A rental firm wants a six-rotor crop-spraying drone to hire out to farms, and they'd take about 300 a year. The people flying it won't know the machine. It gets landed hard, thrown on trailers and hosed down, so anything that breaks has to come off with ordinary hand tools.

It has to carry 40 L of water-based spray (40 kg) and put out anything from 1 to 8 L/min, with droplet size set separately from the rate. One battery must last long enough to empty a full tank at full rate. Fully loaded, I want lift of at least 1.4 times the weight. With the battery in and the tank empty it mustn't top 60 kg. Open, it takes off from a 3.2 m square mat. Packed up without tools, it fits a trailer bay 1.6 m long, 1.1 m wide and 1 m high. The tank has to lift out without tools for washing, but it mustn't jump out at 3 g upward, and the pilot needs to know what's left in it to the nearest litre. Electronics to IP56. They work at night over uneven ground, so it must sense its height and obstacles ahead and behind, and hold its rows.

It has to take the plug-in packs they already own: 67.5 V, 28 Ah, 13.5 kg, standing upright, body 91 x 278 mm and 279 mm deep below the head, with blade contacts under the head. Crews swap them with gloves on. We machine, bond and assemble here, and there are good suppliers around us for castings, forgings, sheet metal, tube, extrusions, composites, printing, plastics and rubber of every sort, circuit boards and finishing.

---

**1. What 40 litres asks of six rotors**
I carry about 50 kg dry for sizing, so take-off is about 90 kg and each rotor hovers at 148 N (6 x 148 / 9.81 = 90.5 kg). A lift ratio of 1.4 needs 207 N. I design the structure for 245 N, the thrust at the 4,500 rpm limit. Emptying 40 L at 8 L/min takes 5 minutes.

**2. The liquid goes in the middle, the battery behind it**
The tank hangs through the centre of the frame, so trim hardly changes as it empties. If the battery took the middle, the tank's centre would lie at least 46 + 143 = 189 mm away, and trim would shift by 40 x 9.81 x 0.189 = 74 N m in every flight. The pack never gets lighter, so it takes the rear. Pumps, lamps and avionics in front offset a part of it, and the rear rotors lift the rest.

**3. Arms that fold past each other**
One short arm points forward, one aft, and two long arms stand out on each side. The closest rotor axes are 984 mm apart, which leaves 70 mm between 914 mm propellers.

- The short arms fold down. The long ones can't: their hinges are 581 mm above the ground and their rotors 862 mm further out.
- The long arms therefore fold along the body. With upright hinge pins, the front and rear arm on a side would lie in the same place. Leaning the pins 8° parks them 82 mm apart, which leaves 32 mm between 50 mm tubes. Rubber-lined nylon claws on the rails hold them.

**4. A hinge lock without play or tools**
Peak thrust puts 245 x 0.862 = 211 N m on a long hinge. A clasp on one side would pull at one point only, while flight and landing load opposite edges. I use a union nut instead: five turns of M60 x 2 (M48 x 2 on the short arms) draw the knuckle onto the root all round. An O-ring brakes the nut.

The long arm is a 50 x 1.5 mm carbon tube. At the cross-bolt holes it sees 186 N m on 2,300 mm³, or 81 MPa, even if the bonded knuckle around it took nothing.

**5. A frame with a hole through it**
Two milled 7075 decks, 25 mm thick, push their prongs into 25 x 50 x 2 mm box rails. Each long root is clamped in a saddle under a deck, and each short root lies in a cradle cut into the deck. A casting would give up the strength of 7075 where the prongs need it most. Milling also leaves the prong roots and cradles solid while most pockets go down to a 3 mm floor.

**6. Direct drive**
Each motor turns its propeller without gearing.

| | Speed | Torque needed | Motor gives |
|---|---|---|---|
| Loaded hover | 3,500 rpm | 6.2 N m | 6.5 N m rated |
| Limit | 4,500 rpm | 10.2 N m | 11.5 N m peak |

At 90 rpm/V the back-EMF at the limit is 50 V. Two 6901 bearings, 34 mm between centres, carry the shaft. The side motors lean 5° round their arms. In hover that gives 148 x sin 5° x 1.22 m = 15.7 N m of yaw each, on top of 6.2 N m of reaction.

**7. Blades that fold but mustn't pull out**
A blade of about 0.129 kg, with its centre of mass near 185 mm, pulls 0.129 x 471² x 0.185 = 5.3 kN at 4,500 rpm. Its 8 mm shoulder bolt is held by a hub below and a plate above, so each shear plane takes 2.65 kN, or 53 MPa. The blade is solid carbon-filled nylon with a 7075 tang moulded into its root. The tang takes most of the pull and splits a 12 mm section, which would be prone to voids, into two walls of 4.5 mm. Fatigue of that nylon, hot and damp, is to be tested before release.

**8. Hold the tank down, but weigh it freely**
The tank rests on four load cells. A strap over it would press on them and falsify the reading. Instead, a flat latch slides from each rail into a pocket in the tank and stands about 1.25 mm clear of the ledge below it.

At 3 g a full tank of 43 kg puts about 640 N on each latch. At the latch's tip that is 640 x 19 / 121 mm³ = 101 MPa in 7075. The two M4 screws of each latch bridge take about 520 N each.

**9. Droplet size apart from flow**
With plain pressure nozzles, eight times the flow needs 64 times the pressure, and the droplets change with it. Spinning discs set droplet size by speed. There is one under each motor, fed by two 5 L/min pumps. A 1.3 mm orifice at each disc shares the flow evenly, and plates of 0.7 mm replace it for doses under 2.5 L/min.

At 1.33 L/min the large disc needs 0.022 kg/s x 1,257 rad/s x 0.027² = 0.020 N m, which is all of its motor's rating before seal, bearing and air drag. That motor is too small and needs a higher continuous rating.

**10. Power, leads and eyes**
- The pack slides down flared guides onto a socket with floating contacts and a foam seal. The tail cover leaves the pack's handle open from above to a gloved hand.
- A board in a sealed case feeds each arm through a 10 AWG pair inside the tube. Two loose turns per arm pay out what the fold takes.
- Hoses of 8 mm are clipped under the arms and loop below the hinges.
- Radars on the leg crossbars look forward, aft and down. A camera and two lamps hang under the nose. Two positioning antennas stand on masts, and the nose cover lifts off over them.

**How it is made at 300 a year**
- Milled or turned: decks, hinge parts, motor bases, bells and hubs.
- Sawn from extrusions: root clamps, motor mounts, cell saddles and latch bridges. One profile serves both root clamp halves.
- Laser cut: rail ties, latches, hub plates, tangs and the avionics tray, all flat.
- Rotationally moulded: the HDPE tank, 3.2 mm thick. Its mould opens sideways, so the end faces are stiffened by level beads that draw that way.
- Injection moulded with draft: blades, claws, covers, cap and board case.
- Nylon powder: the battery guides, a left and a right with flares, ribs and flanges, at 300 of each.
- Bought: carbon tubes, stators and magnet rings, speed controllers, bearings, pumps, load cells, radars, valves and connectors.

**Order of assembly**
1. Slide the decks into the rails; fit ties, claws, latches and load cells.
2. Build each arm complete with motor and atomiser, then lay its root on a dowel and screw on the cap.
3. Add pumps, landing gear, lamps, power board, battery guides and avionics.
4. Fit masts, antennas and covers.
5. Lower in the tank with both latches open, then shut them.
6. Fit the propellers, then the battery.

For service, an arm comes off with four M5 screws once the covers are off and its leads and hose are released. The skid loops are bolted into sockets.

**Check against the brief**
- 40 L: met; the tank holds 42 L.
- 1 to 8 L/min: within the pumps' ratings, to be tested. The plates as fitted cover 2.5 L/min and up; lower doses need a change to the 0.7 mm plates. Disc speed at full flow is to be tested too, with stronger disc motors; until then droplet size isn't shown to be free of the rate.
- Endurance: to be tested. 28 Ah / 235 A = 7.1 minutes in loaded hover against 5, but the current is an estimate and this leaves no charge in reserve.
- Lift: to be tested. Calculated thrust gives 245 / 148 = 1.65, but only with blades that pass the spin test below and packs that give 540 A for seconds, which the firm must be asked.
- Mass: specified at 44.2 kg. My tally is nearer 51 kg; both are under 60, to be weighed.
- Mat: met, 2.68 x 2.87 m.
- Trailer bay: met, about 1.36 x 0.94 x 0.90 m, without tools.
- Tank removal without tools: met; two hand latches and a push-in hose free it.
- Tank at 3 g: latches hold (101 MPa against about 480 MPa yield), and so do screws (520 N / 8.8 mm² = 59 MPa shear against about 370 for class 8.8); the plastic ledge may dent under the latch's corners, to be tested.
- Reading to a litre, row holding, height and obstacle sensing, and light for night work: to be tested.
- IP56: to be tested on controllers, board case, mated connectors and modules, and on the empty socket under its lid. With the pack out, the socket's wells are open and only drain, so each drone's kit needs a rubber lid that is pressed over the socket before hosing down, and a cord to tie it to the kit's bag. Neither is in the model yet.
- Pack fit and gloves: not shown. The 91 x 278 mm body has 0.5 mm a side in its guides, which printing tolerance could use up, and the head, handle, blades and latch are drawn without the firm's sizes. Their packs must be measured, then tried with gloves.
- Hand-tool repair: met down to bonded units. A long or short tube is changed with its whole hinge, because the pivot pin is bonded too, and an atomiser's motor with its can.

**Weak spots that stay open**
- The 20 mm skids probably take a set in a full-weight landing above about 0.9 m/s. With hard landings in the brief that is a miss: they need a stronger tube, sized for a landing speed still to come from the firm.
- Hover uses 95% of the motors' rated torque on average, and the rear ones work a little harder. A hot-day hover must show that the windings stay cool enough, or the stators must grow.
- In glass-filled nylon, blade flutter is estimated near 5,000 rpm, not far above the limit. A thrown blade can kill, so the blades are moulded in stiffer, carbon-filled nylon, and a spin test on a stronger motor must show no flutter up to 1.2 x 4,500 = 5,400 rpm.
- The prong roots may reach about 180 MPa at a screw hole. Their fatigue life is to be worked out, and the roots thickened if it falls short.
- The filler cap's hollow grips end 2 mm inside its foam ring. If they crossed it, liquid could seep past there when the tank tips, and crop spray can harm skin and eyes. That leaves a gloved hand less to hold, so the grips are to be tried wet.
- The lock nuts have no second catch, the tank latches no sensor, and the arm leads no fuses of their own. I count all of these as missed. A nut that works loose lets an arm fold in flight, so each needs a spring catch in its flutes, and each nut and latch a switch that bars arming while it is open. Still to be worked out are a mounting for the catch that lets a gloved hand hold it clear for five turns, and sealed places and leads for the eight switches. Each arm's pair needs a fuse on the power board, to be sized so that it carries full thrust yet blows before the lead burns. It must also break a full pack's 18 x 4.2 = 75.6 V and find room in the board's case. The model that follows has none of these yet, and they hold up its release, as do the blades' spin and fatigue tests.

design.py (build123d, millimetres) builds the pieces and their assembly, and ends with product, the parts list, where each made piece names the folder of its shop programs. Its other words: bodies: what moves as one, the first standing still; joins: how the copies of a body hold; joints: a tree, each at 0 in the pose drawn; stops: copies that meet at the end of a range; followers: pushed along until they touch; cables: drawn only; order: each copy with the way it comes from, and how far; show: about six seconds of the product at work; carries: the load of its use; yearly: how many are made in a year; spec: the ratings, loads, sizes and flows of such a product; drives: what moves each axis; tools: tool points with their payload; balances: it walks, flies, swims or balances. Part 1 of 5:

FILE: design.py
"""Spraying hexacopter: 40 L tank, six folding arms, six three-blade rotors. x forward, y left, z up."""

import math
from functools import cache
from types import SimpleNamespace

from build123d import *


X, Y, Z = Vector(1, 0, 0), Vector(0, 1, 0), Vector(0, 0, 1)
SIDES = (1, -1)
DRAFT, RIB_DRAFT = 1, 0.55
PITCH = {3: 0.5, 4: 0.7, 5: 0.8, 6: 1, 8: 1.25}
CLEAR = {3: 3.4, 4: 4.5, 5: 5.5, 6: 6.6}
CAP_HEAD = {3: 5.5, 4: 7, 5: 8.5}

# Rotor pattern
SIDE_ROTOR = (750, 975, 581)
END_ROTOR = (883, 0, 631)
ARM_SWEEP = 30  # side arms, from square to the body
MOTOR_ROLL = 5  # side motors lean round their arms, for yaw authority
HINGE_ROLL = 8  # side hinges lean, so that the folded arms pass one over the other
PROP_RADIUS = 457

# Arm hinges: z along the arm from the pivot, x toward the side that the arm folds to; coil is the radius, pitch and start of the cables' slack
LONG = SimpleNamespace(
    tube=50, reach=862, fold=118, thread=60, barrel=57.5, body=54, length=110, offset=16, ear=23, ear_rim=18, slot=19.3,
    tongue=20, eye=11, flank=11, pin=8, pin_length=40, bush=10, bushes=(-10, 0), bore=30, way=22, way_at=-10,
    shoulder=3, stub=80, clamp_at=56, sleeve=68, ribbed=50, flutes=16, bolt=5, bolt_length=65, clips=(-300, -645), cap_side=-1,
    coil=(12, 80, 170))
SHORT = SimpleNamespace(
    tube=40, reach=342, fold=90, thread=48, barrel=45.5, body=43, length=76, offset=12, ear=16, ear_rim=11, slot=9,
    tongue=16, eye=8, flank=9, pin=6, pin_length=30, bush=8, bushes=(-5,), bore=25, way=18, way_at=-8,
    shoulder=4, stub=181, clamp_at=157, sleeve=56, ribbed=38, flutes=12, bolt=4, bolt_length=50, clips=(-250,), cap_side=1,
    coil=(9, 54, -159))
TUBE_WALL = 1.5
STUB_D, STUB_BORE, STUB_FLOOR = 40, 34, 3
KNUCKLE_FLOOR, KNUCKLE_FLAT, BOLT_BACK, TONGUE_RELIEF, WAY_CHAMFER, PIN_PLAY = 5, 0.4, 6, 0.5, 1, 0.03
# The lock sleeve is a union nut: five turns on the root's thread draw its lip against the knuckle's collar, and the knuckle onto the root's ears.
# Thread and collar are anodised and greased, against galling.
LOCK_PITCH, LOCK_THREAD, COLLAR, LIP, LIP_PLAY = 2, 10, 6, 8, 0.1
FLUTE_D, FLUTE_DEPTH = 12.7, 1.5
RING_CORD, RING_GLAND, RING_GROOVE, RING_BACK = 1.5, 1.2, 1.85, 2  # an O-ring in the lip, squeezed 20%, brakes the sleeve over its whole travel
for size in (LONG, SHORT):
    size.nose, size.lip_end, size.minor = size.slot + LOCK_THREAD, size.ear + COLLAR + LIP, size.thread - 1.08 * LOCK_PITCH
    size.bolt_at = size.length - BOLT_BACK
    size.travel = size.bolt_at - CAP_HEAD[size.bolt] / 2 - size.lip_end
KEY_D, KEY_L, KEY_AT, KEY_FIT, KEY_CLEAR, KEY_ROOM = 4, 8, 8, 0.03, 4.2, 4  # a dowel in each saddle or cradle sets the hinge's lean, and keeps the root from sliding
ROOT_CLAMP = SimpleNamespace(d=STUB_D, width=66, height=23, length=46, screw=5, across=26, along=(-13, 13))
BAR_CLAMP = SimpleNamespace(d=20, width=42, height=13, length=24, screw=4, across=15, along=(0,))
CLAMP_GAP = 0.5

# Drive unit: origin on the arm's axis under the rotor, x outward
MOUNT_X, MOUNT_TOP, MOUNT_FLANGE, MOUNT_HALF, MOUNT_R = (-46, 44), 34, 5, 39, 28
LUG_HALF, LUG_Z, SLIT = 13, -37, 3.2
MOTOR_SCREWS = [(sx * 17, sy * 33.5) for sx in SIDES for sy in SIDES]
ESC_SCREWS = [(-41, s * 33) for s in SIDES]
PINCH_SCREWS, PINCH_Z = (-36, 36), -32
BRACKET_SCREWS = [(s * 26, s * 8.5) for s in SIDES]
SET_X, SET_D, SET_HOLE = -20, 4, 4.1  # a screw through the mount enters the tube and sets the motor's lean
WAIST_D, WAIST = 43, (32, 66)  # the reducing bush bears only at its ends, under the pinch screws
BASE_D, BASE_FOOT_D, BASE_FLOOR, BASE_RIM, BASE_WELL = 100, 88, 6, 11.5, 92
PILOT_D, PILOT_H = 27, 2  # centres the motor on its mount
STATOR_D, STATOR_BORE, STATOR_Z, STACK, SLOTS, POLES = 96, 64, 49, 26, 36, 42
BEARING_BORE, BEARING_D, BEARING_W, BEARING_Z, BEARING_SPAN = 12, 24, 6, MOUNT_TOP - PILOT_H, 34  # 6901
BASE_HEIGHT, VENT_BORE, VENT_CIRCLE, VENT_DEPTH, LEAD_NOTCH = 40, 16, 45, 6.5, 20  # air comes in at both ends of the mount's hollows, and up the vents
BELL_D, YOKE_BORE, YOKE_Z = 104, 100.6, (47, 80)
CAP_UNDER, CAP_RIM, CAP_TOP, CAP_INNER = 84, 86, 91, 96
CAP_SLOTS, CAP_SLOT_H, CAP_SLOT_D, CAP_SLOT_R, CAP_SLOT_RUN = 12, 3, 20, 55.5, 3  # cooling slots: count, height, and the diameter, place and run of their arcs
BALANCE_D, BALANCE_R, BALANCE_DEPTH = 2.5, 45, 1  # six pits in the top take the balancing putty
SPIGOT_L, SPIGOT_GRIP = 4.7, 0.1  # the magnet ring, bored H7 at its mouth, is pressed and bonded on an unbroken spigot, and stays tight in frost
BELL_GRIP, SHAFT_END, SHAFT_THREAD, SHAFT_CLEARANCE = 0.03, BEARING_Z + 0.5, 11, 20  # the end screw draws the inner rings and the bell tight
HUB_TOP, HUB_SCREW_R, PIVOT_R, HUB_ARM, HUB_BOSS, HUB_PILOT = CAP_TOP + 9, 20, 46, 20, 25, 16.1
EYE_D, EYE_T, SHIM_D, SHIM_T, PLATE_T = 40, 12, 32, 0.5, 4.76
# The eye is not cored, and a tapering tongue runs it out into the blade's neck: height, radius round the pivot, and the place and radius of the tip
EYE_ROWS = [(0, EYE_D / 2, 27, 13.2), (2.8, EYE_D / 2 - 0.2, 27, 13), (EYE_T / 2, SHIM_D / 2, 10, 7)]
# A tang is moulded into the root. Keyed through its holes, it takes most of the blade's pull round the bush, and parts the nylon into two walls that set without voids.
TANG_T, TANG_OUTLINE, TANG_GRIP = 3.04, (17.5, 27, 11.5), 0.03  # the outline as in EYE_ROWS
TANG_KEYS = [(x, s * y, 5) for x, y in ((19, 6.5), (28.5, 4.5)) for s in SIDES]  # place and diameter
TANG_PIN, TANG_PIN_D = (-12, 0), 3.2  # a pin in the mould keeps the tang in line
WAVE_D, WAVE_BORE, WAVE_T, WAVE_GAP, WAVE_SHIM = 16, 10.2, 0.2, 0.8, 0.2  # 1.23 high when free: 30 N between the hub and a steel shim
# Each blade's bolt clamps hub, sleeve and plate solid, and its shoulder lies in both shear planes. The blade turns on the sleeve, under a wave washer's friction.
SHOULDER_SCREW_D = 8  # shoulder diameter, h8
SHOULDER_SCREW_L = 25  # shoulder length, +0.25 / 0
SHOULDER_SCREW_M = 6  # thread, major diameter
SHOULDER_SCREW_PITCH = 1  # thread pitch
SHOULDER_SCREW_B = 11  # thread length below the shoulder, neck included
SHOULDER_SCREW_NECK = 4.58  # neck diameter between thread and shoulder
SHOULDER_SCREW_NECKW = 2.6  # neck length, without thread
SHOULDER_SCREW_RELIEF = 2  # grinding relief under the head, where the shoulder doesn't guide
SHOULDER_SCREW_HEAD = 13  # head diameter
SHOULDER_SCREW_K = 5.5  # head height
SHOULDER_SCREW_HEX = 4  # hexagon socket, across flats
SHOULDER_SCREW_SOCKET = 3.3  # socket depth
BOLT_D, BOLT_SEAT_D, BOLT_SEAT, BLADE_BORE, BLADE_BUSH = SHOULDER_SCREW_D, 13.5, 2, 10, 13
BLADE_Z = HUB_TOP + WAVE_GAP + WAVE_SHIM + SHIM_T + EYE_T / 2
PLATE_Z = BLADE_Z + EYE_T / 2 + SHIM_T
THIRDS = (60, 180, 300)
# station, leading edge y and z, chord, pitch, thickness
BLADE_ROWS = [(8, 17.5, 0, 35, 0, 8.5), (24, 18.5, 1.2, 37.5, 5, 7.2), (50, 21, 4.5, 50, 14, 6.3), (85, 27, 6, 67, 16, 6.3), (120, 29, 6, 72, 13, 6.3),
              (170, 27, 5.5, 66, 10, 6.3), (240, 23, 4.5, 56, 8, 5.6), (320, 18, 3.5, 47, 6.5, 4.3), (378, 13, 3, 39, 5.5, 3), (399, 6, 2.2, 31, 5, 2.3),
              (PROP_RADIUS - PIVOT_R, -3, 1.2, 21, 5, 1.6)]
TRAILING_EDGE = 0.8
BLADE_GATE, GATE_STUB = 4, 0.2  # a wide gate feeds the root until it has set, and the weld line lies on the eye's unloaded side
BLADE_LAG, BLADE_LEAD = 116, 118  # how far a blade folds: back against its hub, and forward against its neighbour
ESC_X, ESC_HALF, ESC_Z, ESC_HEIGHT, ESC_SEAM = (-206, -70), 25, 28, 28, 47
STRAP_X, STRAP_SCREW_Y, ESC_ENTRY_X, LEAD_EXIT_X, ROD_X = -200, 31.5, -164, -84, -188
ENTRY_D, EXIT_D = 25, 5  # grommet holes in the tubes
ESC_ENTRY_D, SEAL_WALL, SEAL_SQUEEZE = 30, 3.5, 0.3  # a gasket closes the way from the tube into the speed controller
LONG.window, SHORT.window = 40, 30
PHASE_Y, PHASE_Z = (-6, 0, 6), 42.5
BAND_W, BAND_T, CLIP_STRETCH, HOSE_D = 10, 2.4, 1.2, 8
BIGHT_X, BIGHT_DROP = (-415, -355), 42  # between its clips the hose hangs clear of the parking claw's jaw
HINGE_SAG = (50, 34)  # it loops under the hinge, and rises again to pass over the other arm's claw
LENS_SPIGOT, LENS_LENGTH, LENS_SEAT, LED_R = 8, 20, 3, 13.5
LAMP_BOARD_D, LAMP_BOARD_T, LAMP_LEAD_Y = 44, 1.6, -7
LAMP_BOARD_X = MOUNT_X[1] - LENS_SEAT - LAMP_BOARD_T

# Atomisers
BRACKET_Z, BRACKET_HALF, INLET_Z, INSERT_D = -60, 42, -48.5, 9
VALVE_X, VALVE_D, VALVE_SOCKET = (-84, -40), 14, 14  # the anti-drip valve
STEM_X = VALVE_X[1] - VALVE_SOCKET
# An orifice behind each valve's filter divides a pump's flow in three: it takes 0.5 bar at 0.5 L/min and 3.6 bar at 1.33, far above the valves' scatter and the
# heads of a tilted aircraft. It comes off with the push-in valve, and is changed for one of 0.7 for doses under 2.5 L/min in all.
ORIFICE_BORE, ORIFICE_T = 1.3, 1
JOINT_D, JOINT_H, STALK_D, STALK_WALL = 28, 16, 12, 1.5
FOOT_H, FOOT_SOCKET, CAN_D, CAN_H, CAN_BORE, CAN_PCD = 18, 9, 28, 26, 18, 22.6
FOOT_FLANGE, FEED_W, FEED_DEPTH, CAN_ROOF, CAN_HOLE, CAN_LEAD_Z = 6.5, 3.175, 2.5, 4, 3.3, -9
CAN_GASKET, CAN_GAP = 1, 0.8
CAN_SLOT = 4  # the motor's lead slides up this slot, which is then filled with the motor's potting
SPINDLE_D, DISC_SEAT, DISC_FLAT, DISC_HUB = 5, 4, 1.5, (-9, -5)
LONG.foot_z, LONG.shroud, LONG.head, LONG.socket = -222, 62, 48, 25
SHORT.foot_z, SHORT.shroud, SHORT.head, SHORT.socket = -121, 46, 20, 8
SHROUD_T, SHROUD_FLUTES, DISC_RIM_Z, STUD_DISC, STUD_L = 2.4, 36, -12.3, 1, 8
CAN_SCREWS = [(0, s * CAN_PCD / 2) for s in SIDES]
CAN_CHANNELS = [(s * CAN_PCD / 8 ** 0.5, s * CAN_PCD / 8 ** 0.5) for s in SIDES]

# Frame
DECK, DECK_TOP, FLOOR = 604, 629, 3
RAIL_Y, RAIL_W, RAIL_H, RAIL_WALL, RAIL_END = 169.5, 25, 50, 2, 196
RAIL_UNDER = DECK - RAIL_WALL
RAIL_Z = RAIL_UNDER + RAIL_H / 2
RAIL_TOP, RAIL_OUT = RAIL_Z + RAIL_H / 2, RAIL_Y + RAIL_W / 2
PRONG_END, FRAME_END, BAY_X, BAY_Y = 140, 413, 262, 150
SEAT_POCKET, SEAT_FLOOR, SEAT_DRAIN = (-19, 13, 17), 7, 15  # over each side arm's saddle: from and to along the arm, half width
SPAR_Y, BEAM_X, CRADLE_R, CRADLE_THREAD = (29, 33), (349, 354), 6.35, 17  # the short arms lie in cradles that are part of the frames
CLAW_X, CLAW_W, CLAW_R, CLAW_WALL = 168, 26, 29, 3.4
RAIL_SCREWS, RAIL_SCREW_Z = (CLAW_X - 19, CLAW_X + 19), 616
TIE_X, TIE_BAR, TIE_SCREWS, TIE_T = (138, 192), (146, 158), (158, 178), 6.35
TIE_BOW, TIE_BOW_Y = 3.5, (92, 106)  # the bar meets the tank only at its stiff corners, and stands back from its belly
CELL_X, CELL_H, CELL_SCREW, SADDLE_W = 120, 16, 16.5, 28
TRAY_POSTS, TRAY_Z, TRAY_T = [(x, s * 68) for x in (222, 340) for s in SIDES], 667, 1.9
BOARD_POSTS, BOARD_Z, BOARD_T = [(x, s * 50) for x in (276, 342) for s in SIDES], 647, 2
CASE_WALL, CASE_UNDER, CASE_ROOF, CASE_EAVES, CASE_BOSS, POD = 2, 5, 12, 108, 8, (319, 342, 39, 29)  # the board's case
BOARD_POST = BOARD_Z - CASE_UNDER - DECK - FLOOR
BOARD_X, BOARD_HALF, SOCKET_X, OUTLETS_X = (264, 354), 78, 281, (284, 309, 334)
PUMP_Y, PUMP_X, PUMP_SCREWS, PUMP_Z = 46, (250, 356), (284, 322), 579
PUMP_OUTLETS, METER_PORT, METER_HALF = [(-13, -6), (0, -6), (13, -6)], 12, 36
GUIDE_SCREWS, GUIDE_MOUTH, GUIDE_FLARE, GUIDE_SEAT = [(239, 168), (251, 168)], 11, 30, (193, 222)
COVER_SCREW_Z, COVER_SCREW_Y, TAB_SCREW_X, TAB_THREAD = 624, 107, 221, 6
SOCKET_SINK, SOCKET_THREAD, DRAIN_D = 5, 11.5, 4
POLE, PLUG_W, PLUG_H, PLUG_L, PLUG_Y, PLUG_PIN = 5.45, 21, 10.5, 27, 69, 11  # XT90PW sockets
BLADE_Y, BLADE_HALF, SOCKET_HALF, SOCKET_WIDE, SOCKET_TOP, SOCKET_EAR = (8, 30), 1.6, 12, 36, 687, 4  # the battery socket
CONTACT_T, CONTACT_H, CONTACT_FLOAT, KEEPER, LATCH_BITE = 0.8, 20, 1, 10, 2  # its contacts float by twice the pack's play in the guides
LATCH_PLAY = 0.7  # the hook clicks in this far before the pack lands on its guides
SOCKET_SEAL, WELL_DRAIN = 6, 3  # the pack squeezes a foam seal by a third; each well drains round a corner, which stops a jet, onto the case's roof
BOOT_WALL, BOOT_GRIP, BOOT_LAP, BOOT_L = 1.2, 0.4, 4.4, 14  # each plug's rubber boot is stretched 5% over its socket's nose
SOCKET_PIN_D, SOCKET_PINS = 2.6, [(x, s * (sum(BLADE_Y) / 2 + y)) for s in SIDES for x in (-5, 0, 5) for y in (-7.5, -2.5, 2.5, 7.5)]
PLUG_PINS = [[(x - pole * s * POLE, s * (PLUG_Y - PLUG_PIN)) for pole in SIDES] for s in SIDES for x in OUTLETS_X]
PLUG_PINS.append([(OUTLETS_X[1] - PLUG_PIN, -pole * POLE) for pole in SIDES])
LAMP_X, LAMP_T, LAMP_FEET = 331, 18, (78, 126)
LAMP_SILL, LAMP_BAR, LAMP_SCREWS, LAMP_TILT = 516, 527, (93, 111), 20
LAMP_WINDOW = [(63, 440, 3.5), (130, LAMP_SILL, 3.5), (63, LAMP_SILL, 3.5)]
CAMERA_Z, CAMERA_SCREW_Y, SPRAY_BOX_Z, SPRAY_BOX_Y = 412, 30, 474, 55
# name: x, y, length, width, height
MODULES = {"Flight controller": (320, 0, 72, 50, 20), "Power module": (226, 0, 44, 76, 20), "Positioning unit": (292, 88, 62, 44, 16),
           "Radio receiver": (300, -104, 54, 38, 16), "Bus hub": (222, -104, 40, 54, 16)}

# Landing gear
LEG_D, LEG_WALL, BAR_WALL, SKID_Y, SKID_Z, BEND_R = 20, 2, 1.5, 268, 20, 60
LEG_LEAN, LEG_RAKE, LEG_TOP_X = 10, 20.5, 214
ARCH_TOP, ARCH_RISE, ARCH_ANGLE = 136, 120, 60
PAD_X, PAD_D, PAD_L, PAD_BORE = 282, 40, 42, LEG_D - 0.6
SOCKET_L, SOCKET_BORE_AT, SOCKET_SCREW, SOCKET_BOLT_AT = 46, 17, 8, 36
LOW_BAR_Z, HIGH_BAR_Z, BAR_GAP, RADAR_TILT = 226, 409, 13, 13
TEE_R, TEE_LEG, TEE_BAR, TEE_SCREWS = 13, 24, 52, [(21, 17), (15, -17)]
SHEET_T, SHEET_R, SHELF_RISE, SHELF_DROP, SHELF_L, SHELF_W = 1.9, 2, 21, 36, 72, 44

# Tank, battery and covers
TANK_WALL, TANK_X, TANK_Y, TANK_Z, TANK_SEAT = 3.2, 143, 146, 312, RAIL_TOP + CELL_H
TANK_EDGE, TANK_NOOK, HUMP_TOP = 6, 2, 802  # it holds 42 L to the low side of its lip
FLUTE_X, FLUTE_Y, SIDE_GROOVE = 88, 126, (7, 21, 31, 626)  # a groove's depth, half floor, half mouth and top
END_BAND = (2, 34, 42, 515)
BEAD, BEAD_Z = (10, 9, 19), (545, 622)
KEEL_HALF, KEEL_DROP, FOOT_HEIGHT = 68, 10, 62  # the floor falls to a keel, which stiffens it and drains to the outlet
REAR_RECESS = (4, 7, 14, 735)  # depth, half floor, half mouth and height; it runs out to both sides
LOW_MARKS, HIGH_MARKS = (range(3, 21), 351, 13.5), dict(zip(range(32, 41), (717, 724, 732, 740, 748, 756, 764, 772, 782)))  # litres and their heights
TANK_FEET = [(sx * 92, sy * 102) for sx in SIDES for sy in SIDES]
NECK_TOP, NECK_TILT, NECK_D, CAP_D, CAP_SKIRT, CAP_WALL = (88, -134, 857), 22, 144, 161, 15, 3
NECK_DOME, GABLE = 42, NECK_TILT + 3  # the neck is moulded shut under a gable that both halves of the mould draw from
CAP_LEAD, CAP_THREAD_AT, CAP_THREAD_DEPTH, CAP_PLAY, CAP_LUG, CAP_LUGS = 8, -7, 4.5, 1, 30, (65, 245)  # a quarter turn draws two lugs under the neck's ramps
RAMP_FLANK, RAMP_TIP, RAMP_SPAN, RAMP_HALF, CAP_DETENT = 30, 0.6, 100, 52, 0.6  # each ramp ends in a stop, and a pip clicks in behind the lug
CAP_BORE, RIM_T, RIM_GAP, VENT_D, VENT_R = NECK_D / 2 + CAP_THREAD_DEPTH + CAP_PLAY, 3, 2, 3, 6
OUTLET_D, OUTLET_Z, OUTLET_BORE, OUTLET_INLET, OUTLET_DROP, ELBOW_DROP = 56, 295, 20, 16, 30, 22
GASKET_T, GASKET_GAP = 2, 1.7
BOSS_D, BOSS_FLANGE, BOSS_T, BOSS_L = 26, 42, 3, 12  # the outlet's thread, spin-welded in from outside
OUTLET_FACE, FOOT_INSERT = OUTLET_Z - BOSS_T, 14
BATTERY_X, BATTERY_HALF, BATTERY_Z, BATTERY_SEAT, BATTERY_TOP = (162, 253), 139, 412, 691, 724
HANDLE_X, HANDLE_T, GRIP_WELL = (197, 217), 10, (244, 62, 32)  # a well under the handle: its end, half width, and the room for a gloved hand
COVER_WALL, COVER_HEM, ARCH_CROWN = 2.4, 618, END_ROTOR[2] + 22
TOWER, TOWER_D, TOWER_TOP, ANTENNA_D, TOWER_HOLE = (279, 181), 50, 824, 28, 35
MAST_D, MAST_THREAD, MAST_LENGTH, COAX_AT = 12, 14, 185, -10  # the antennas stay on their masts, and the cover lifts off over them
MAST_TOP = DECK_TOP + MAST_LENGTH
NOSE_CORNER, NOSE_CHEEK, NOSE_SPIKE, NOSE_TOP = (415.5, 158, 673), (286, 217, 717), (238, 220, COVER_HEM), 812
CHANNEL_TOP, CHANNEL_BROW, CHANNEL_TIP, SHOULDER_TOP = (237, 78, NOSE_TOP), (301, 67, 781), (415.5, 49, 672), (259, 101, NOSE_TOP)
NOSE_MARKS, NOSE_MARK_DEPTH = (313, 329, 19, 27), 0.8
TAIL_TOP, TAB_FACE = 758, RAIL_OUT + 1.65
FIN_PIT = (379, 9, 1.4)  # a round recess in the fin's back: place, diameter and depth
SKIN_END = FRAME_END + COVER_WALL + 0.3

# Tank latches, one on the middle of each rail: origin on the rail's top, y outward
# Each slides into a pocket in the tank's side and stands clear over its ledge, so that the load cells weigh freely.
LATCH_T, LATCH_W, LATCH_TOE, LATCH_TAB = 4.76, 32, (40, 3), (46, 12)  # toe and finger tab: width and length
LATCH_TRAVEL, LATCH_SIDE, LATCH_ROOM, LEDGE_GAP = 16, 0.2, 5.1, 1.5
LEDGE = (20, 28, 4, 2)  # the pocket's depth, half width, corner radius and draft
RIVET_NUT_D, RIVET_NUT_HOLE, RIVET_NUT_BODY, RIVET_NUT_NECK = 4, 6, 5.9, 4.7  # blind rivet nut M4 with a flat head
RIVET_NUT_HEAD, RIVET_NUT_HT, RIVET_NUT_L, RIVET_NUT_TL = 9, 1, 11, 4.5
BRIDGE_L, BRIDGE_H = 60, 9
BRIDGE_LEG, BRIDGE_DROP, BRIDGE_SCREWS, BRIDGE_SCREW_Z = 4, 39, (-23, 23), -32  # its screws pass under the leads in the rail
BRIDGE_FACE, BRIDGE_SLOT = -RAIL_W / 2 - RIVET_NUT_HT - BRIDGE_LEG, LATCH_W / 2 + LATCH_SIDE
PLUNGER_D, PLUNGER_L, PLUNGER_BALL, PLUNGER_STROKE, PLUNGER_SLOT = 5, 12, 3, 0.9, 0.8  # ball plunger M5 x 12
DETENT_Y, DETENT_Z, DETENT_DEPTH = 6, 3.5, 1.2  # two plungers click into vees in the latch's edges, shut and open
DETENT_PRESS = PLUNGER_BALL / 2 * (2 ** 0.5 - 1) + PLUNGER_STROKE - LATCH_SIDE - DETENT_DEPTH
DETENT_THREAD = BRIDGE_L / 2 - LATCH_W / 2


def sin(degrees):
    return math.sin(math.radians(degrees))


def cos(degrees):
    return math.cos(math.radians(degrees))


def tan(degrees):
    return math.tan(math.radians(degrees))


def polar(radius, angle, z=0):
    return Vector(radius * cos(angle), radius * sin(angle), z)


def at(origin, up=Z, x=None):
    """A place whose z axis is up."""
    return Location(Plane(origin, x_dir=x, z_dir=up))


def point(place, *p):
    return (place * Pos(*p)).position


def way(place, direction):
    return point(place, *direction) - place.position


def level(z):
    return Plane.XY.offset(z)


def figure(corners, plane=Plane.XY):
    """A flat face through corners (u, v) or (u, v, radius), facing along the plane's normal."""
    if sum(a[0] * b[1] - b[0] * a[1] for a, b in zip(corners, corners[1:] + corners[:1])) < 0:
        corners = corners[::-1]
    spots, ends = [Vector(c[0], c[1]) for c in corners], []
    for k, p in enumerate(spots):
        radius = corners[k][2] if len(corners[k]) > 2 else 0
        back, on = (spots[k - 1] - p).normalized(), (spots[(k + 1) % len(spots)] - p).normalized()
        half = back.get_angle(on) / 2
        middle = p + (back + on).normalized() * (radius / sin(half) - radius) if radius else None
        ends.append((p + back * (radius / tan(half)), middle, p + on * (radius / tan(half))))
    edges = []
    for (start, middle, end), following in zip(ends, ends[1:] + ends[:1]):
        if middle is not None:
            edges.append(Edge.make_three_point_arc(start, middle, end))
        if (following[0] - end).length > 1e-6:
            edges.append(Edge.make_line(end, following[0]))
    return plane.location * Face(Wire(edges))


def oblong(u0, u1, v0, v1, radius=0):
    return [(u0, v0, radius), (u1, v0, radius), (u1, v1, radius), (u0, v1, radius)]


def flipped(corners):
    return [(c[0], -c[1], *c[2:]) for c in corners]


def whole(half):
    """An outline that is symmetric about v = 0, from its one half."""
    return half + flipped([c for c in half if c[1]])[::-1]


def across(half):
    """An outline that is symmetric about u = 0, from its one half."""
    return half + [(-c[0], *c[1:]) for c in half[::-1] if c[0]]


def turn(profile, place=Location(), mode=Mode.ADD):
    """Revolves (radius, z) corners about the place's z axis."""
    revolve(place * figure(profile, Plane.XZ), Axis(place.position, way(place, Z)), mode=mode)


def block(x0, x1, y0, y1, z0, z1, radius=0, mode=Mode.ADD):
    extrude(figure(oblong(*sorted((x0, x1)), *sorted((y0, y1)), radius), level(z0)), z1 - z0, mode=mode)


def peg(spots, along, d, length, mode=Mode.ADD, taper=0):
    base = (Align.CENTER, Align.CENTER, Align.MIN)
    with Locations(*[at(s, along) for s in spots]):
        if taper:
            Cone(d / 2, d / 2 - length * tan(taper), length, align=base, mode=mode)
        else:
            Cylinder(d / 2, length, align=base, mode=mode)


def drill(spots, along, d, depth, taper=0):
    peg(spots, along, d, depth, Mode.SUBTRACT, taper)


def tap(spots, along, d, depth):
    """A blind tapped hole: the thread at its major diameter, and the pilot three pitches deeper."""
    core, bottom = (d - PITCH[d]) / 2, depth + 3 * PITCH[d]
    for s in spots:
        turn([(0, 0), (d / 2, 0), (d / 2, depth), (core, depth), (core, bottom), (0, bottom + core / tan(59))], at(s, along), Mode.SUBTRACT)


def facet(a, b, c):
    a, b, c = Vector(a), Vector(b), Vector(c)
    return a, (b - a).cross(c - a).normalized()


def ridge(a, b):
    """The facet through a and b that runs straight across the body."""
    return facet(a, Vector(a) + Y, b)


def faceted(facets, middle, inset=0, radius=0, symmetric=True):
    """The convex body round middle that the facets (point, normal) bound, each moved in by inset."""
    with BuildPart() as body:
        with Locations(middle):
            Box(1200, 1200, 1200)
        for origin, normal in facets:
            origin, normal = Vector(origin), Vector(normal).normalized()
            normal *= math.copysign(1, normal.dot(origin - Vector(middle)))
            for s in SIDES if symmetric and abs(normal.Y) > 1e-6 else (1,):
                p = origin - normal * inset
                split(bisect_by=Plane((p.X, s * p.Y, p.Z), z_dir=(normal.X, s * normal.Y, normal.Z)), keep=Keep.BOTTOM)
        if radius:
            fillet(body.edges(), radius)
    return body.part


def arm_places(size, rotor, outward, inward_side, rise):
    """The frames of one arm: its hinge, its tube and its drive unit."""
    side = size is LONG
    hinge = at(rotor - outward * size.reach, outward, inward_side * cos(HINGE_ROLL) + Z * (rise * sin(HINGE_ROLL)) if side else -Z)
    pin = way(hinge, Y)
    return SimpleNamespace(
        size=size, hinge=hinge, clamp=at(point(hinge, 0, 0, -size.clamp_at), Z, outward),
        tube=at(rotor, pin * math.copysign(1, pin.Z) if side else Z, outward),
        unit=at(rotor, Z * cos(MOTOR_ROLL) + inward_side * sin(MOTOR_ROLL) if side else Z, outward))


def side_arm(sx, sy):
    rotor = Vector(sx * SIDE_ROTOR[0], sy * SIDE_ROTOR[1], SIDE_ROTOR[2])
    return arm_places(LONG, rotor, Vector(sx * sin(ARM_SWEEP), sy * cos(ARM_SWEEP)), Vector(-sx * cos(ARM_SWEEP), sy * sin(ARM_SWEEP)), -sx)


CORNERS = [(1, -1), (1, 1), (-1, 1), (-1, -1)]
ARMS = [side_arm(*c) for c in CORNERS] + [arm_places(SHORT, Vector(s * END_ROTOR[0], 0, END_ROTOR[2]), X * s, None, 0) for s in SIDES]
for arm, name, hand in zip(ARMS, ("front right", "front left", "rear left", "rear right", "front", "rear"), (1, -1, 1, -1, 1, -1)):
    arm.name, arm.hand = name, hand  # hand 1 turns anticlockwise seen from above
    arm.outboard = -hand  # the way that folded blades swing out from the body
    ahead = -1 if name.startswith("rear ") else 1  # the rear side arms' saddles are turned round, so that each dowel finds only its own hole
    arm.saddle = arm.clamp * at((0, 0, 0), X * ahead, Y * (-arm.size.cap_side * ahead))
    arm.key = arm.saddle * at((0, STUB_BORE / 2, KEY_AT), Y)
    arm.set_screw = arm.unit * at((SET_X, hand * MOUNT_R, 0), Y * hand)
LONG_ARMS, SHORT_ARMS = ARMS[:4], ARMS[4:]
ENDS = [Location(), Rot(0, 0, 180)]
MOTOR_VENTS = [tuple(polar(VENT_CIRCLE / 2, 22.5 + 45 * k))[:2] for k in range(8)]


def clamp_screws(arm):
    return [point(arm.clamp, x, s * ROOT_CLAMP.across, 0) for x in ROOT_CLAMP.along for s in SIDES]


def parked(arm, x):
    """Where a folded side arm's axis crosses the station x: (distance from the middle, height)."""
    folded = arm.hinge * Pos(LONG.offset, 0, 0) * Rot(0, LONG.fold, 0) * Pos(-LONG.offset, 0, 0)
    p = folded.position + way(folded, Z) * ((x - folded.position.X) / way(folded, Z).X)
    return abs(p.Y), p.Z


FRONT_CLAW, REAR_CLAW = parked(ARMS[2], CLAW_X), parked(ARMS[1], -CLAW_X)


def on_leg(z, sx=1, sy=1):
    """The point of a leg's axis at height z."""
    return Vector(sx * (LEG_TOP_X + (DECK - z) / cos(LEG_LEAN) * tan(LEG_RAKE)), sy * (SKID_Y - (z - SKID_Z) * tan(LEG_LEAN)), z)


def down_leg(sx=1, sy=1):
    return (on_leg(0, sx, sy) - on_leg(DECK, sx, sy)).normalized()


def socket_place(sx, sy):
    down = down_leg(sx, sy)
    return at(on_leg(DECK, sx, sy), down, Z.cross(down))


def socket_screws(sx, sy):
    return [point(socket_place(sx, sy), s * SOCKET_SCREW, 0, 0) for s in SIDES]


SOCKET_TILT, TEE_ANGLE = down_leg().get_angle(-Z), down_leg().get_angle(Y)
NECK = at(NECK_TOP, (0, -sin(NECK_TILT), cos(NECK_TILT)), X)


# ---------------------------------------------------------------- arms and hinges

def key_holes(h):
    """Where the dowels enter a root: one hole for each place that it fits."""
    return [arm.hinge.inverse() * arm.key for arm in (LONG_ARMS if h is LONG else SHORT_ARMS[:1])]


def hinge_root(h):
    r, crest, neck, seat = h.barrel / 2, h.thread / 2, STUB_D / 2, -h.nose - h.shoulder
    with BuildPart() as root:
        turn([(STUB_BORE / 2, -h.stub), (neck - 0.5, -h.stub), (neck, 0.5 - h.stub), (neck, seat), (r, seat), (r, -h.nose), (crest, crest - r - h.nose),
              (crest, r - crest - h.slot), (r, -h.slot), (r, h.ear - 0.5), (r - 0.5, h.ear), (h.bore / 2, h.ear), (h.bore / 2, seat - STUB_FLOOR),
              (STUB_BORE / 2, seat - STUB_FLOOR)])
        block(-r - 1, r + 1, -h.tongue / 2 - 0.1, h.tongue / 2 + 0.1, -h.slot, h.ear, mode=Mode.SUBTRACT)  # the fork
        block(h.offset, r, -r, r, h.ear_rim, h.ear, mode=Mode.SUBTRACT)  # the knuckle swings over this step
        drill([(h.offset, -r, 0)], Y, h.pin + PIN_PLAY, 2 * r)
        for key in key_holes(h):
            drill([point(key, 0, 0, -1)], way(key, Z), KEY_D + KEY_FIT, KEY_L)
    return root.part


def make_long_root():
    return hinge_root(LONG)


def make_short_root():
    return hinge_root(SHORT)


def tongue_outline(h):
    back, front = h.offset - h.eye, h.offset + h.flank
    return [(back, h.ear), (back, -h.eye, h.eye), (front, -h.eye, h.flank), (front, h.ear)]


def hinge_knuckle(h):
    r, body, bore, floor, port = h.barrel / 2, h.body / 2, h.tube / 2 + 0.05, h.ear + KNUCKLE_FLOOR, h.way / 2
    with BuildPart() as knuckle:
        turn([(0, h.ear), (r - TONGUE_RELIEF, h.ear), (r, h.ear + TONGUE_RELIEF), (r, h.ear + COLLAR), (body, h.ear + COLLAR + r - body), (body, h.length - 0.5),
              (body - 0.5, h.length), (bore + 0.3, h.length), (bore, h.length - 0.3), (bore, floor), (0, floor)])
        extrude(figure(tongue_outline(h), Plane.XZ), h.tongue / 2, both=True)
        turn(oblong(r - TONGUE_RELIEF, r + 5, -h.eye, h.ear), mode=Mode.SUBTRACT)
        for s in SIDES:
            block(-r, r, s * (body - KNUCKLE_FLAT), s * r, h.lip_end + 2, h.length, mode=Mode.SUBTRACT)
        drill([(h.offset, -r, 0)], Y, h.bush, 2 * r)
        turn([(0, h.ear), (port + WAY_CHAMFER, h.ear), (port, h.ear + WAY_CHAMFER), (port, floor - WAY_CHAMFER), (port + WAY_CHAMFER, floor), (0, floor)],
             Pos(h.way_at, 0, 0), Mode.SUBTRACT)  # cable way
        drill([(0, -r, h.bolt_at)], Y, CLEAR[h.bolt], 2 * r)
    return knuckle.part


def make_long_knuckle():
    return hinge_knuckle(LONG)


def make_short_knuckle():
    return hinge_knuckle(SHORT)


def lock_sleeve(h):
    rib, plain, bore, lip = h.sleeve / 2, h.sleeve / 2 - FLUTE_DEPTH - 0.2, h.minor / 2, h.body / 2 + LIP_PLAY
    cone, run_out = h.ear + COLLAR + h.barrel / 2, LOCK_PITCH - h.slot
    with BuildPart() as sleeve:
        turn([(h.thread / 2, -h.nose), (rib - 0.5, -h.nose), (rib, 0.5 - h.nose), (rib, h.ribbed - h.nose - 2), (plain, h.ribbed - h.nose), (plain, h.lip_end - 1),
              (plain - 1, h.lip_end), (lip, h.lip_end), (lip, cone - lip), (bore, cone - bore), (bore, run_out), (h.thread / 2, run_out)])
        turn(oblong(lip, h.body / 2 + RING_GLAND, h.lip_end - RING_BACK - RING_GROOVE, h.lip_end - RING_BACK), mode=Mode.SUBTRACT)
        drill([polar(rib - FLUTE_DEPTH + FLUTE_D / 2, k * 360 / h.flutes, -h.nose) for k in range(h.flutes)], Z, FLUTE_D, h.ribbed)
    return sleeve.part


def make_long_sleeve():
    return lock_sleeve(LONG)


def make_short_sleeve():
    return lock_sleeve(SHORT)


def clamp_section(c):
    with BuildSketch() as section:
        add(figure(across([(c.width / 2, CLAMP_GAP), (c.width / 2, c.height - 1), (c.width / 2 - 1, c.height)])))
        Circle(c.d / 2, mode=Mode.SUBTRACT)
    return section.sketch


def clamp_half(c, hole):
    with BuildPart() as half:
        extrude(clamp_section(c), c.length / 2, both=True)
        drill([(s * c.across, 0, z) for s in SIDES for z in c.along], Y, hole, c.height)
    return half.part


def make_root_cap():
    return clamp_half(ROOT_CLAMP, CLEAR[ROOT_CLAMP.screw])


def make_root_saddle():
    with BuildPart() as saddle:
        add(clamp_half(ROOT_CLAMP, ROOT_CLAMP.screw))
        drill([(0, 0, KEY_AT)], Y, KEY_D - KEY_FIT, ROOT_CLAMP.height)
    return saddle.part


def make_bar_clamp():
    return clamp_half(BAR_CLAMP, CLEAR[BAR_CLAMP.screw])


def arm_tube(h):
    start, end = h.ear + KNUCKLE_FLOOR - h.reach, MOUNT_X[1] - LENS_SPIGOT
    with BuildPart() as tube:
        peg([(start, 0, 0)], X, h.tube, end - start)
        drill([(start, 0, 0)], X, h.tube - 2 * TUBE_WALL, end - start)
        bolt = Z if h is LONG else Y
        drill([X * (h.bolt_at - h.reach) - bolt * h.tube], bolt, CLEAR[h.bolt], 2 * h.tube)
        drill([(ESC_ENTRY_X, 0, 0)], Z, ENTRY_D, h.tube)
        drill([(LEAD_EXIT_X, 0, 0), (ROD_X, 0, 0)], -Z, EXIT_D, h.tube)  # on arms without an antenna its hole is a drain
        for screw in (arm.tube.inverse() * arm.set_screw for arm in ARMS if arm.size is h):
            drill([screw.position], -way(screw, Z), SET_HOLE, MOUNT_R / 2)  # one for each place that the tube fits
    return tube.part


def make_long_tube():
    return arm_tube(LONG)


def make_short_tube():
    return arm_tube(SHORT)


def bolt_sleeve(h):
    """Keeps the leads off the cross bolt, and the bolt from crushing the tube."""
    d = h.bolt + 3
    return sleeve_ring(h.bolt + 0.3, d, round(math.sqrt((h.tube - 2 * TUBE_WALL) ** 2 - d ** 2) - 0.05, 1))


def entry_gasket(h):
    """A collar between the tube and the speed controller's floor, squeezed by the controller's screws."""
    x, y, r, top = ESC_ENTRY_D / 2, h.window / 2, h.tube / 2 - SEAL_SQUEEZE, level(ESC_Z + SEAL_SQUEEZE)
    hem = math.sqrt(r ** 2 - (y + SEAL_WALL - 1.5) ** 2)
    with BuildPart() as gasket:
        extrude(figure(oblong(-x - SEAL_WALL, x + SEAL_WALL, -y - SEAL_WALL, y + SEAL_WALL, 8 + SEAL_WALL), top), hem - top.origin.Z, taper=0.6)
        extrude(figure(oblong(-x, x, -y, y, 8), top), -ESC_Z, taper=-0.6, mode=Mode.SUBTRACT)
        drill([(-h.tube, 0, 0)], X, 2 * r, 2 * h.tube)
    return gasket.part


def make_long_entry_gasket():
    return entry_gasket(LONG)


def make_short_entry_gasket():
    return entry_gasket(SHORT)


def grommet(h, hole, bore, lip):
    """As it lies round the tube's wall; x along the arm, z out through the hole."""
    r = h.tube / 2
    with BuildPart() as ring:
        peg([(0, 0, 0)], Z, hole + 2 * lip, h.tube)
        turn(oblong(r - TUBE_WALL - lip, r + lip, -h.tube, h.tube), at((0, 0, 0), X), Mode.INTERSECT)
        add(wall_round_hole(h, hole), mode=Mode.SUBTRACT)
        drill([(0, 0, 0)], Z, bore, h.tube)
    return ring.part


def wall_round_hole(h, hole):
    with BuildPart() as wall:
        turn(oblong(h.tube / 2 - TUBE_WALL, h.tube / 2, -h.tube, h.tube), at((0, 0, 0), X))
        drill([(0, 0, 0)], Z, hole, h.tube)
    return wall.part

def make_reducing_bush():
    """Lets the side arms' motor mount clamp the thinner front and rear tubes."""
    length = MOUNT_X[1] - LENS_SPIGOT - MOUNT_X[0]
    with BuildPart() as bush:
        turn([(SHORT.tube / 2 + 0.5, 0), (LONG.tube / 2, 0), (LONG.tube / 2, length - 0.5), (LONG.tube / 2 - 0.5, length), (SHORT.tube / 2 + 0.05, length),
              (SHORT.tube / 2 + 0.05, 0.5)])
        turn(oblong(WAIST_D / 2, LONG.tube, *WAIST), mode=Mode.SUBTRACT)
        drill([(-LONG.tube, 0, SET_X - MOUNT_X[0])], X, SET_HOLE, 2 * LONG.tube)
    return bush.part


def hose_drop(h):
    return h.tube / 2 + BAND_T + HOSE_D / 2 + 0.6


def band(h, strap):
    """A ring round the arm with an eye for the hose: a stretched rubber clip, or a strap that carries the speed controller. z along the arm, y up."""
    r, drop = h.tube / 2, hose_drop(h)
    with BuildPart() as ring:
        for s in SIDES:
            peg([(0, 0, 0)], Z * s, 2 * (r + BAND_T), BAND_W / 2, taper=DRAFT)
            peg([(0, -drop, 0)], Z * s, HOSE_D + 2 * BAND_T + 0.6, BAND_W / 2, taper=DRAFT)
        if strap:
            extrude(figure(oblong(-STRAP_SCREW_Y - 4, STRAP_SCREW_Y + 4, ESC_Z - 3, ESC_Z)), BAND_W / 2, both=True, taper=0.6)
            for s in SIDES:
                extrude(figure(oblong(*sorted((s * r, s * (r + BAND_T))), 0, ESC_Z - 1)), BAND_W / 2 - 0.5, both=True, taper=0.6)
            drill([(s * STRAP_SCREW_Y, ESC_Z + 1, 0) for s in SIDES], -Y, CLEAR[3], 5)
        for s in SIDES:
            drill([(0, 0, 0)], Z * s, h.tube + 0.1 if strap else h.tube - CLIP_STRETCH, BAND_W / 2, taper=-0.6 * strap)
            drill([(0, -drop, 0)], Z * s, HOSE_D + 0.6 * strap, BAND_W / 2, taper=-DRAFT)
    return ring.part


def make_long_clip():
    return band(LONG, False)


def make_short_clip():
    return band(SHORT, False)


def make_long_strap():
    return band(LONG, True)


def make_short_strap():
    return band(SHORT, True)


# ---------------------------------------------------------------- drive unit

def mount_section():
    under = MOUNT_TOP - MOUNT_FLANGE
    with BuildSketch() as section:
        Circle(MOUNT_R)
        add(figure(across([(MOUNT_R, 0), (MOUNT_R, under, 1), (MOUNT_HALF, under, 1), (MOUNT_HALF, MOUNT_TOP, 1)])))
        add(figure(across([(LUG_HALF, LUG_Z, 1), (LUG_HALF, -20)])))
        Circle(LONG.tube / 2, mode=Mode.SUBTRACT)
        for s in SIDES:
            add(figure([(s * 25.5, 14.5, 1.5), (s * 25.5, under + 1, 1.5), (s * 8, under + 1, 1.5)]), mode=Mode.SUBTRACT)
    return section.sketch


def make_motor_mount():
    with BuildPart() as mount:
        extrude(Plane.YZ.offset(MOUNT_X[0]) * mount_section(), MOUNT_X[1] - MOUNT_X[0], dir=X)
        block(*MOUNT_X, -SLIT / 2, SLIT / 2, LUG_Z, -20, mode=Mode.SUBTRACT)
        drill([(0, 0, MOUNT_TOP)], -Z, SHAFT_CLEARANCE, 16)  # clears the shaft's end screw
        drill([(0, 0, MOUNT_TOP)], -Z, PILOT_D + 0.1, PILOT_H + 0.1)
        drill([(x, y, MOUNT_TOP) for x, y in MOTOR_VENTS], -Z, VENT_BORE, VENT_DEPTH)
        drill([(SET_X, -MOUNT_R, 0)], Y, SET_D, 2 * MOUNT_R)
        drill([(x, y, MOUNT_TOP) for x, y in MOTOR_SCREWS], -Z, CLEAR[4], MOUNT_FLANGE)
        drill([(x, y, MOUNT_TOP) for x, y in ESC_SCREWS], -Z, CLEAR[3], MOUNT_FLANGE)
        drill([(x, -LUG_HALF, PINCH_Z) for x in PINCH_SCREWS], Y, CLEAR[4], LUG_HALF)
        drill([(x, 0, PINCH_Z) for x in PINCH_SCREWS], Y, 4, LUG_HALF)
        tap([(x, y, LUG_Z) for x, y in BRACKET_SCREWS], Z, 4, 8)
    return mount.part


def make_motor_base():
    seat, ledge, shoulder = BEARING_D / 2, STATOR_Z - MOUNT_TOP, BEARING_SPAN + BEARING_W - PILOT_H
    hub = STATOR_BORE / 2 - 0.02
    with BuildPart() as base:
        turn([(seat + 0.4, -PILOT_H), (PILOT_D / 2 - 0.4, -PILOT_H), (PILOT_D / 2, 0.4 - PILOT_H), (PILOT_D / 2, 0), (BASE_FOOT_D / 2, 0), (BASE_D / 2, 5),
              (BASE_D / 2, BASE_RIM), (hub + 2, BASE_RIM), (hub + 2, ledge), (hub, ledge), (hub, BASE_HEIGHT - 0.5), (hub - 0.5, BASE_HEIGHT),
              (seat - 1.5, BASE_HEIGHT), (seat - 1.5, shoulder), (seat, shoulder), (seat, 0.4 - PILOT_H)])
        turn(oblong(hub + 2, BASE_WELL / 2, BASE_FLOOR, BASE_RIM), mode=Mode.SUBTRACT)
        block(-BASE_D, -BASE_WELL / 2 + 4, -LEAD_NOTCH / 2, LEAD_NOTCH / 2, BASE_FLOOR, BASE_RIM, mode=Mode.SUBTRACT)
        drill([(x, y, 0) for x, y in MOTOR_VENTS], Z, VENT_BORE, BASE_HEIGHT)
        drill([(x, y, 0) for x, y in MOTOR_SCREWS], Z, 4, BASE_FLOOR)
    return base.part


def make_stator():
    with BuildPart() as stator:
        with BuildSketch(level(STATOR_Z)):
            Circle(STATOR_BORE / 2 + 3)
            with PolarLocations(0, SLOTS):
                add(figure(whole([(34, 1.4), (46.4, 1.4), (46.8, 3.3), (STATOR_D / 2 - 0.1, 3.3)])))
            Circle(STATOR_BORE / 2, mode=Mode.SUBTRACT)
        extrude(amount=STACK)
    return stator.part


def make_winding():
    low, high = STATOR_Z - 3, STATOR_Z + STACK + 3
    with BuildPart() as coil:
        extrude(figure(across([(1.4, low), (3, low + 2), (3, high - 2), (1.4, high)]), Plane.YZ.offset(35.5)), 10.4)
        block(35, 47, -1.4, 1.4, STATOR_Z, STATOR_Z + STACK, mode=Mode.SUBTRACT)
    with BuildPart() as winding:
        turn(oblong(38, 43, low - 1, low + 0.8))
        with PolarLocations(0, SLOTS):
            add(coil.part)
        block(-42, -38.5, -8.5, 8.5, MOUNT_TOP + BASE_FLOOR + 1, low)  # the three phase terminals
    return winding.part


def make_magnet_ring():
    with BuildPart() as ring:
        turn(oblong(YOKE_BORE / 2, BELL_D / 2, *YOKE_Z))
        with BuildSketch(level(STATOR_Z)):
            with PolarLocations(STATOR_D / 2 + 1.6, POLES):
                Rectangle(2.2, 6.2)
        extrude(amount=STACK)
    return ring.part


def balance_pits():
    return [polar(BALANCE_R, 60 * k, CAP_RIM - BALANCE_DEPTH) for k in range(6)]


def make_bell_cap():
    r, inner, spigot, foot = BELL_D / 2, CAP_INNER / 2, (YOKE_BORE + SPIGOT_GRIP) / 2, YOKE_Z[1] - SPIGOT_L
    with BuildPart() as cap:
        turn([(BEARING_BORE / 2, CAP_UNDER), (inner, CAP_UNDER), (inner, foot), (spigot - 0.2, foot), (spigot, foot + 0.5), (spigot, YOKE_Z[1]), (r, YOKE_Z[1]),
              (r, CAP_RIM - 0.5), (r - 0.5, CAP_RIM), (r - 10, CAP_RIM), (HUB_SCREW_R + 6, CAP_TOP), (BEARING_BORE / 2, CAP_TOP)])
        with BuildSketch(level(CAP_UNDER)):
            with PolarLocations(CAP_SLOT_R, CAP_SLOTS):
                SlotCenterToCenter(CAP_SLOT_RUN, CAP_SLOT_D, rotation=90)
        extrude(amount=-CAP_SLOT_H, mode=Mode.SUBTRACT)  # cooling slots, above the ring's seat
        drill(balance_pits(), Z, BALANCE_D, BALANCE_DEPTH)
        drill([polar(HUB_SCREW_R, a + 60, CAP_UNDER) for a in THIRDS], Z, 4, CAP_TOP - CAP_UNDER)
    return cap.part


def make_motor_shaft():
    r = BEARING_BORE / 2
    with BuildPart() as shaft:
        turn([(0, SHAFT_END), (r - 0.5, SHAFT_END), (r, SHAFT_END + 0.5), (r, CAP_UNDER), (r + BELL_GRIP / 2, CAP_UNDER), (r + BELL_GRIP / 2, CAP_TOP),
              (r + 2, CAP_TOP), (r + 2, CAP_TOP + 2), (r + 1.5, CAP_TOP + 2.5), (0, CAP_TOP + 2.5)])
        tap([(0, 0, SHAFT_END)], Z, 5, SHAFT_THREAD)
    return shaft.part


def sleeve_ring(bore, d, length):
    with BuildPart() as ring:
        turn(oblong(bore / 2, d / 2, 0, length))
    return ring.part


def make_bearing_spacer():
    return sleeve_ring(21, BEARING_D - 0.1, BEARING_SPAN - BEARING_W)


def make_inner_spacer():
    return sleeve_ring(BEARING_BORE + 0.1, 15.5, BEARING_SPAN - BEARING_W)


def make_bell_spacer():
    return sleeve_ring(BEARING_BORE + 0.1, 15.5, CAP_UNDER - BEARING_Z - BEARING_SPAN - BEARING_W)


def star(arm, lobe, waist):
    """Three arms out to the blade pivots, with a lobe or a hollow between each two."""
    corners = []
    for a in THIRDS:
        tip, side = polar(PIVOT_R + arm / 2, a), polar(arm / 2, a + 90)
        corners += [(*tuple(tip - side)[:2], arm / 2), (*tuple(tip + side)[:2], arm / 2)]
        if lobe:
            nook, out, flank = polar((arm / 2 + lobe / 2 * cos(60)) / sin(60), a + 60), polar(HUB_SCREW_R + lobe / 2, a + 60), polar(lobe / 2, a + 150)
            corners += [(*tuple(nook - flank)[:2], waist), (*tuple(out - flank)[:2], 3), (*tuple(out + flank)[:2], 3), (*tuple(nook + flank)[:2], waist)]
        else:
            corners.append((*tuple(polar(arm / 2 / sin(60), a + 60))[:2], waist))
    return corners


HUB_OUTLINE = star(HUB_ARM, 12, 3.5)


def make_prop_hub():
    with BuildPart() as hub:
        extrude(figure(HUB_OUTLINE, level(CAP_TOP)), HUB_TOP - CAP_TOP)
        peg([(0, 0, HUB_TOP)], Z, HUB_BOSS, PLATE_Z - HUB_TOP)
        drill([(0, 0, CAP_TOP)], Z, HUB_PILOT, PLATE_Z - CAP_TOP)  # centres on the shaft's head
        drill([polar(HUB_SCREW_R, a + 60, CAP_TOP) for a in THIRDS], Z, CLEAR[4], HUB_TOP - CAP_TOP)
        drill([polar(PIVOT_R, a, CAP_TOP) for a in THIRDS], Z, BOLT_D, HUB_TOP - CAP_TOP)
        drill([polar(PIVOT_R, a, CAP_TOP) for a in THIRDS], Z, BOLT_SEAT_D, BOLT_SEAT)
    return hub.part


def make_hub_plate():
    with BuildPart() as plate:
        extrude(figure(star(HUB_ARM - 2, 0, 30)), PLATE_T)
        drill([polar(PIVOT_R, a) for a in THIRDS], Z, BOLT_D, PLATE_T)
        drill([(0, 0, 0)], Z, 10, PLATE_T)
        with PolarLocations(25, 3, THIRDS[0]):
            add(Solid.extrude(figure(oblong(-10, 10, -2.5, 2.5, 2.5)), Z * PLATE_T), mode=Mode.SUBTRACT)
    return plate.part


def blade_skins(row, hand):
    """One aerofoil section: its upper and its lower line, and the blunt trailing edge. Thickest at the quarter chord, it is stiff and nose-heavy, against flutter."""
    x, nose_y, nose_z, chord, pitch, thick = row
    skins, tail = [], min(1.5, 0.6 + x / 90)  # toward the eye the section fills out to an oval
    crest = 0.5 / (0.5 + tail)
    for s in SIDES:
        spots = []
        for f in (0, 0.02, 0.08, 0.2, 0.38, 0.58, 0.78, 0.93, 1):
            camber = 0.12 * chord * sin(pitch * 4) * f * (1 - f)
            depth = (thick * (f / crest) ** 0.5 * ((1 - f) / (1 - crest)) ** tail + f * TRAILING_EDGE) / 2
            spots.append(Vector(x, hand * (nose_y - f * chord * cos(pitch)), nose_z - f * chord * sin(pitch) + camber + s * depth))
        skins.append(Edge.make_spline(spots, parameters=list(range(len(spots)))))
    return [skins[0], Edge.make_line(skins[0] @ 1, skins[1] @ 1), skins[1]]


def eye_outline(z, radius, tip, tip_radius):
    lean = math.degrees(math.acos((radius - tip_radius) / tip))
    near, far = ([X * x + polar(r, s * lean, z) for s in SIDES] for x, r in ((0, radius), (tip, tip_radius)))
    return Wire([Edge.make_three_point_arc(near[0], (-radius, 0, z), near[1]), Edge.make_line(near[1], far[1]),
                 Edge.make_three_point_arc(far[1], (tip + tip_radius, 0, z), far[0]), Edge.make_line(far[0], near[0])])


def blade_eye():
    with BuildPart() as eye:
        loft([Face(eye_outline(*row)) for row in [(-z, *rest) for z, *rest in EYE_ROWS[:0:-1]] + EYE_ROWS], ruled=True)
        peg([(0, 0, 0)], -X, BLADE_GATE, EYE_D / 2 + GATE_STUB)
    return eye.part


def make_blade_tang():
    with BuildPart() as tang:
        extrude(Face(eye_outline(0, *TANG_OUTLINE)), TANG_T, dir=Z)
        for x, y, d in [(0, 0, BLADE_BUSH - TANG_GRIP), (*TANG_PIN, TANG_PIN_D), *TANG_KEYS]:
            drill([(x, y, 0)], Z, d, TANG_T)
    return tang.part


def make_blade_bush():
    """Pressed into the tang and moulded in with it; a little shorter than the eye, so that the washers bear on the blade."""
    return sleeve_ring(BLADE_BORE, BLADE_BUSH, EYE_T - 0.2)


def make_blade_sleeve():
    return sleeve_ring(BOLT_D, BLADE_BORE - 0.05, PLATE_Z - HUB_TOP)


def aerofoil(hand):
    return Solid.make_loft([Wire(blade_skins(row, hand)) for row in BLADE_ROWS])


def blade(hand):
    tang = Pos(0, 0, -TANG_T / 2) * make_blade_tang()
    with BuildPart() as part:
        add(aerofoil(hand))
        add(blade_eye())
        add(tang, mode=Mode.SUBTRACT)
        drill([(*TANG_PIN, TANG_T / 2)], -Z, TANG_PIN_D, (EYE_T + TANG_T) / 2)
        drill([(0, 0, -EYE_T / 2)], Z, BLADE_BUSH, EYE_T)
    return part.part


def make_ccw_blade():
    return blade(1)


def make_cw_blade():
    return blade(-1)
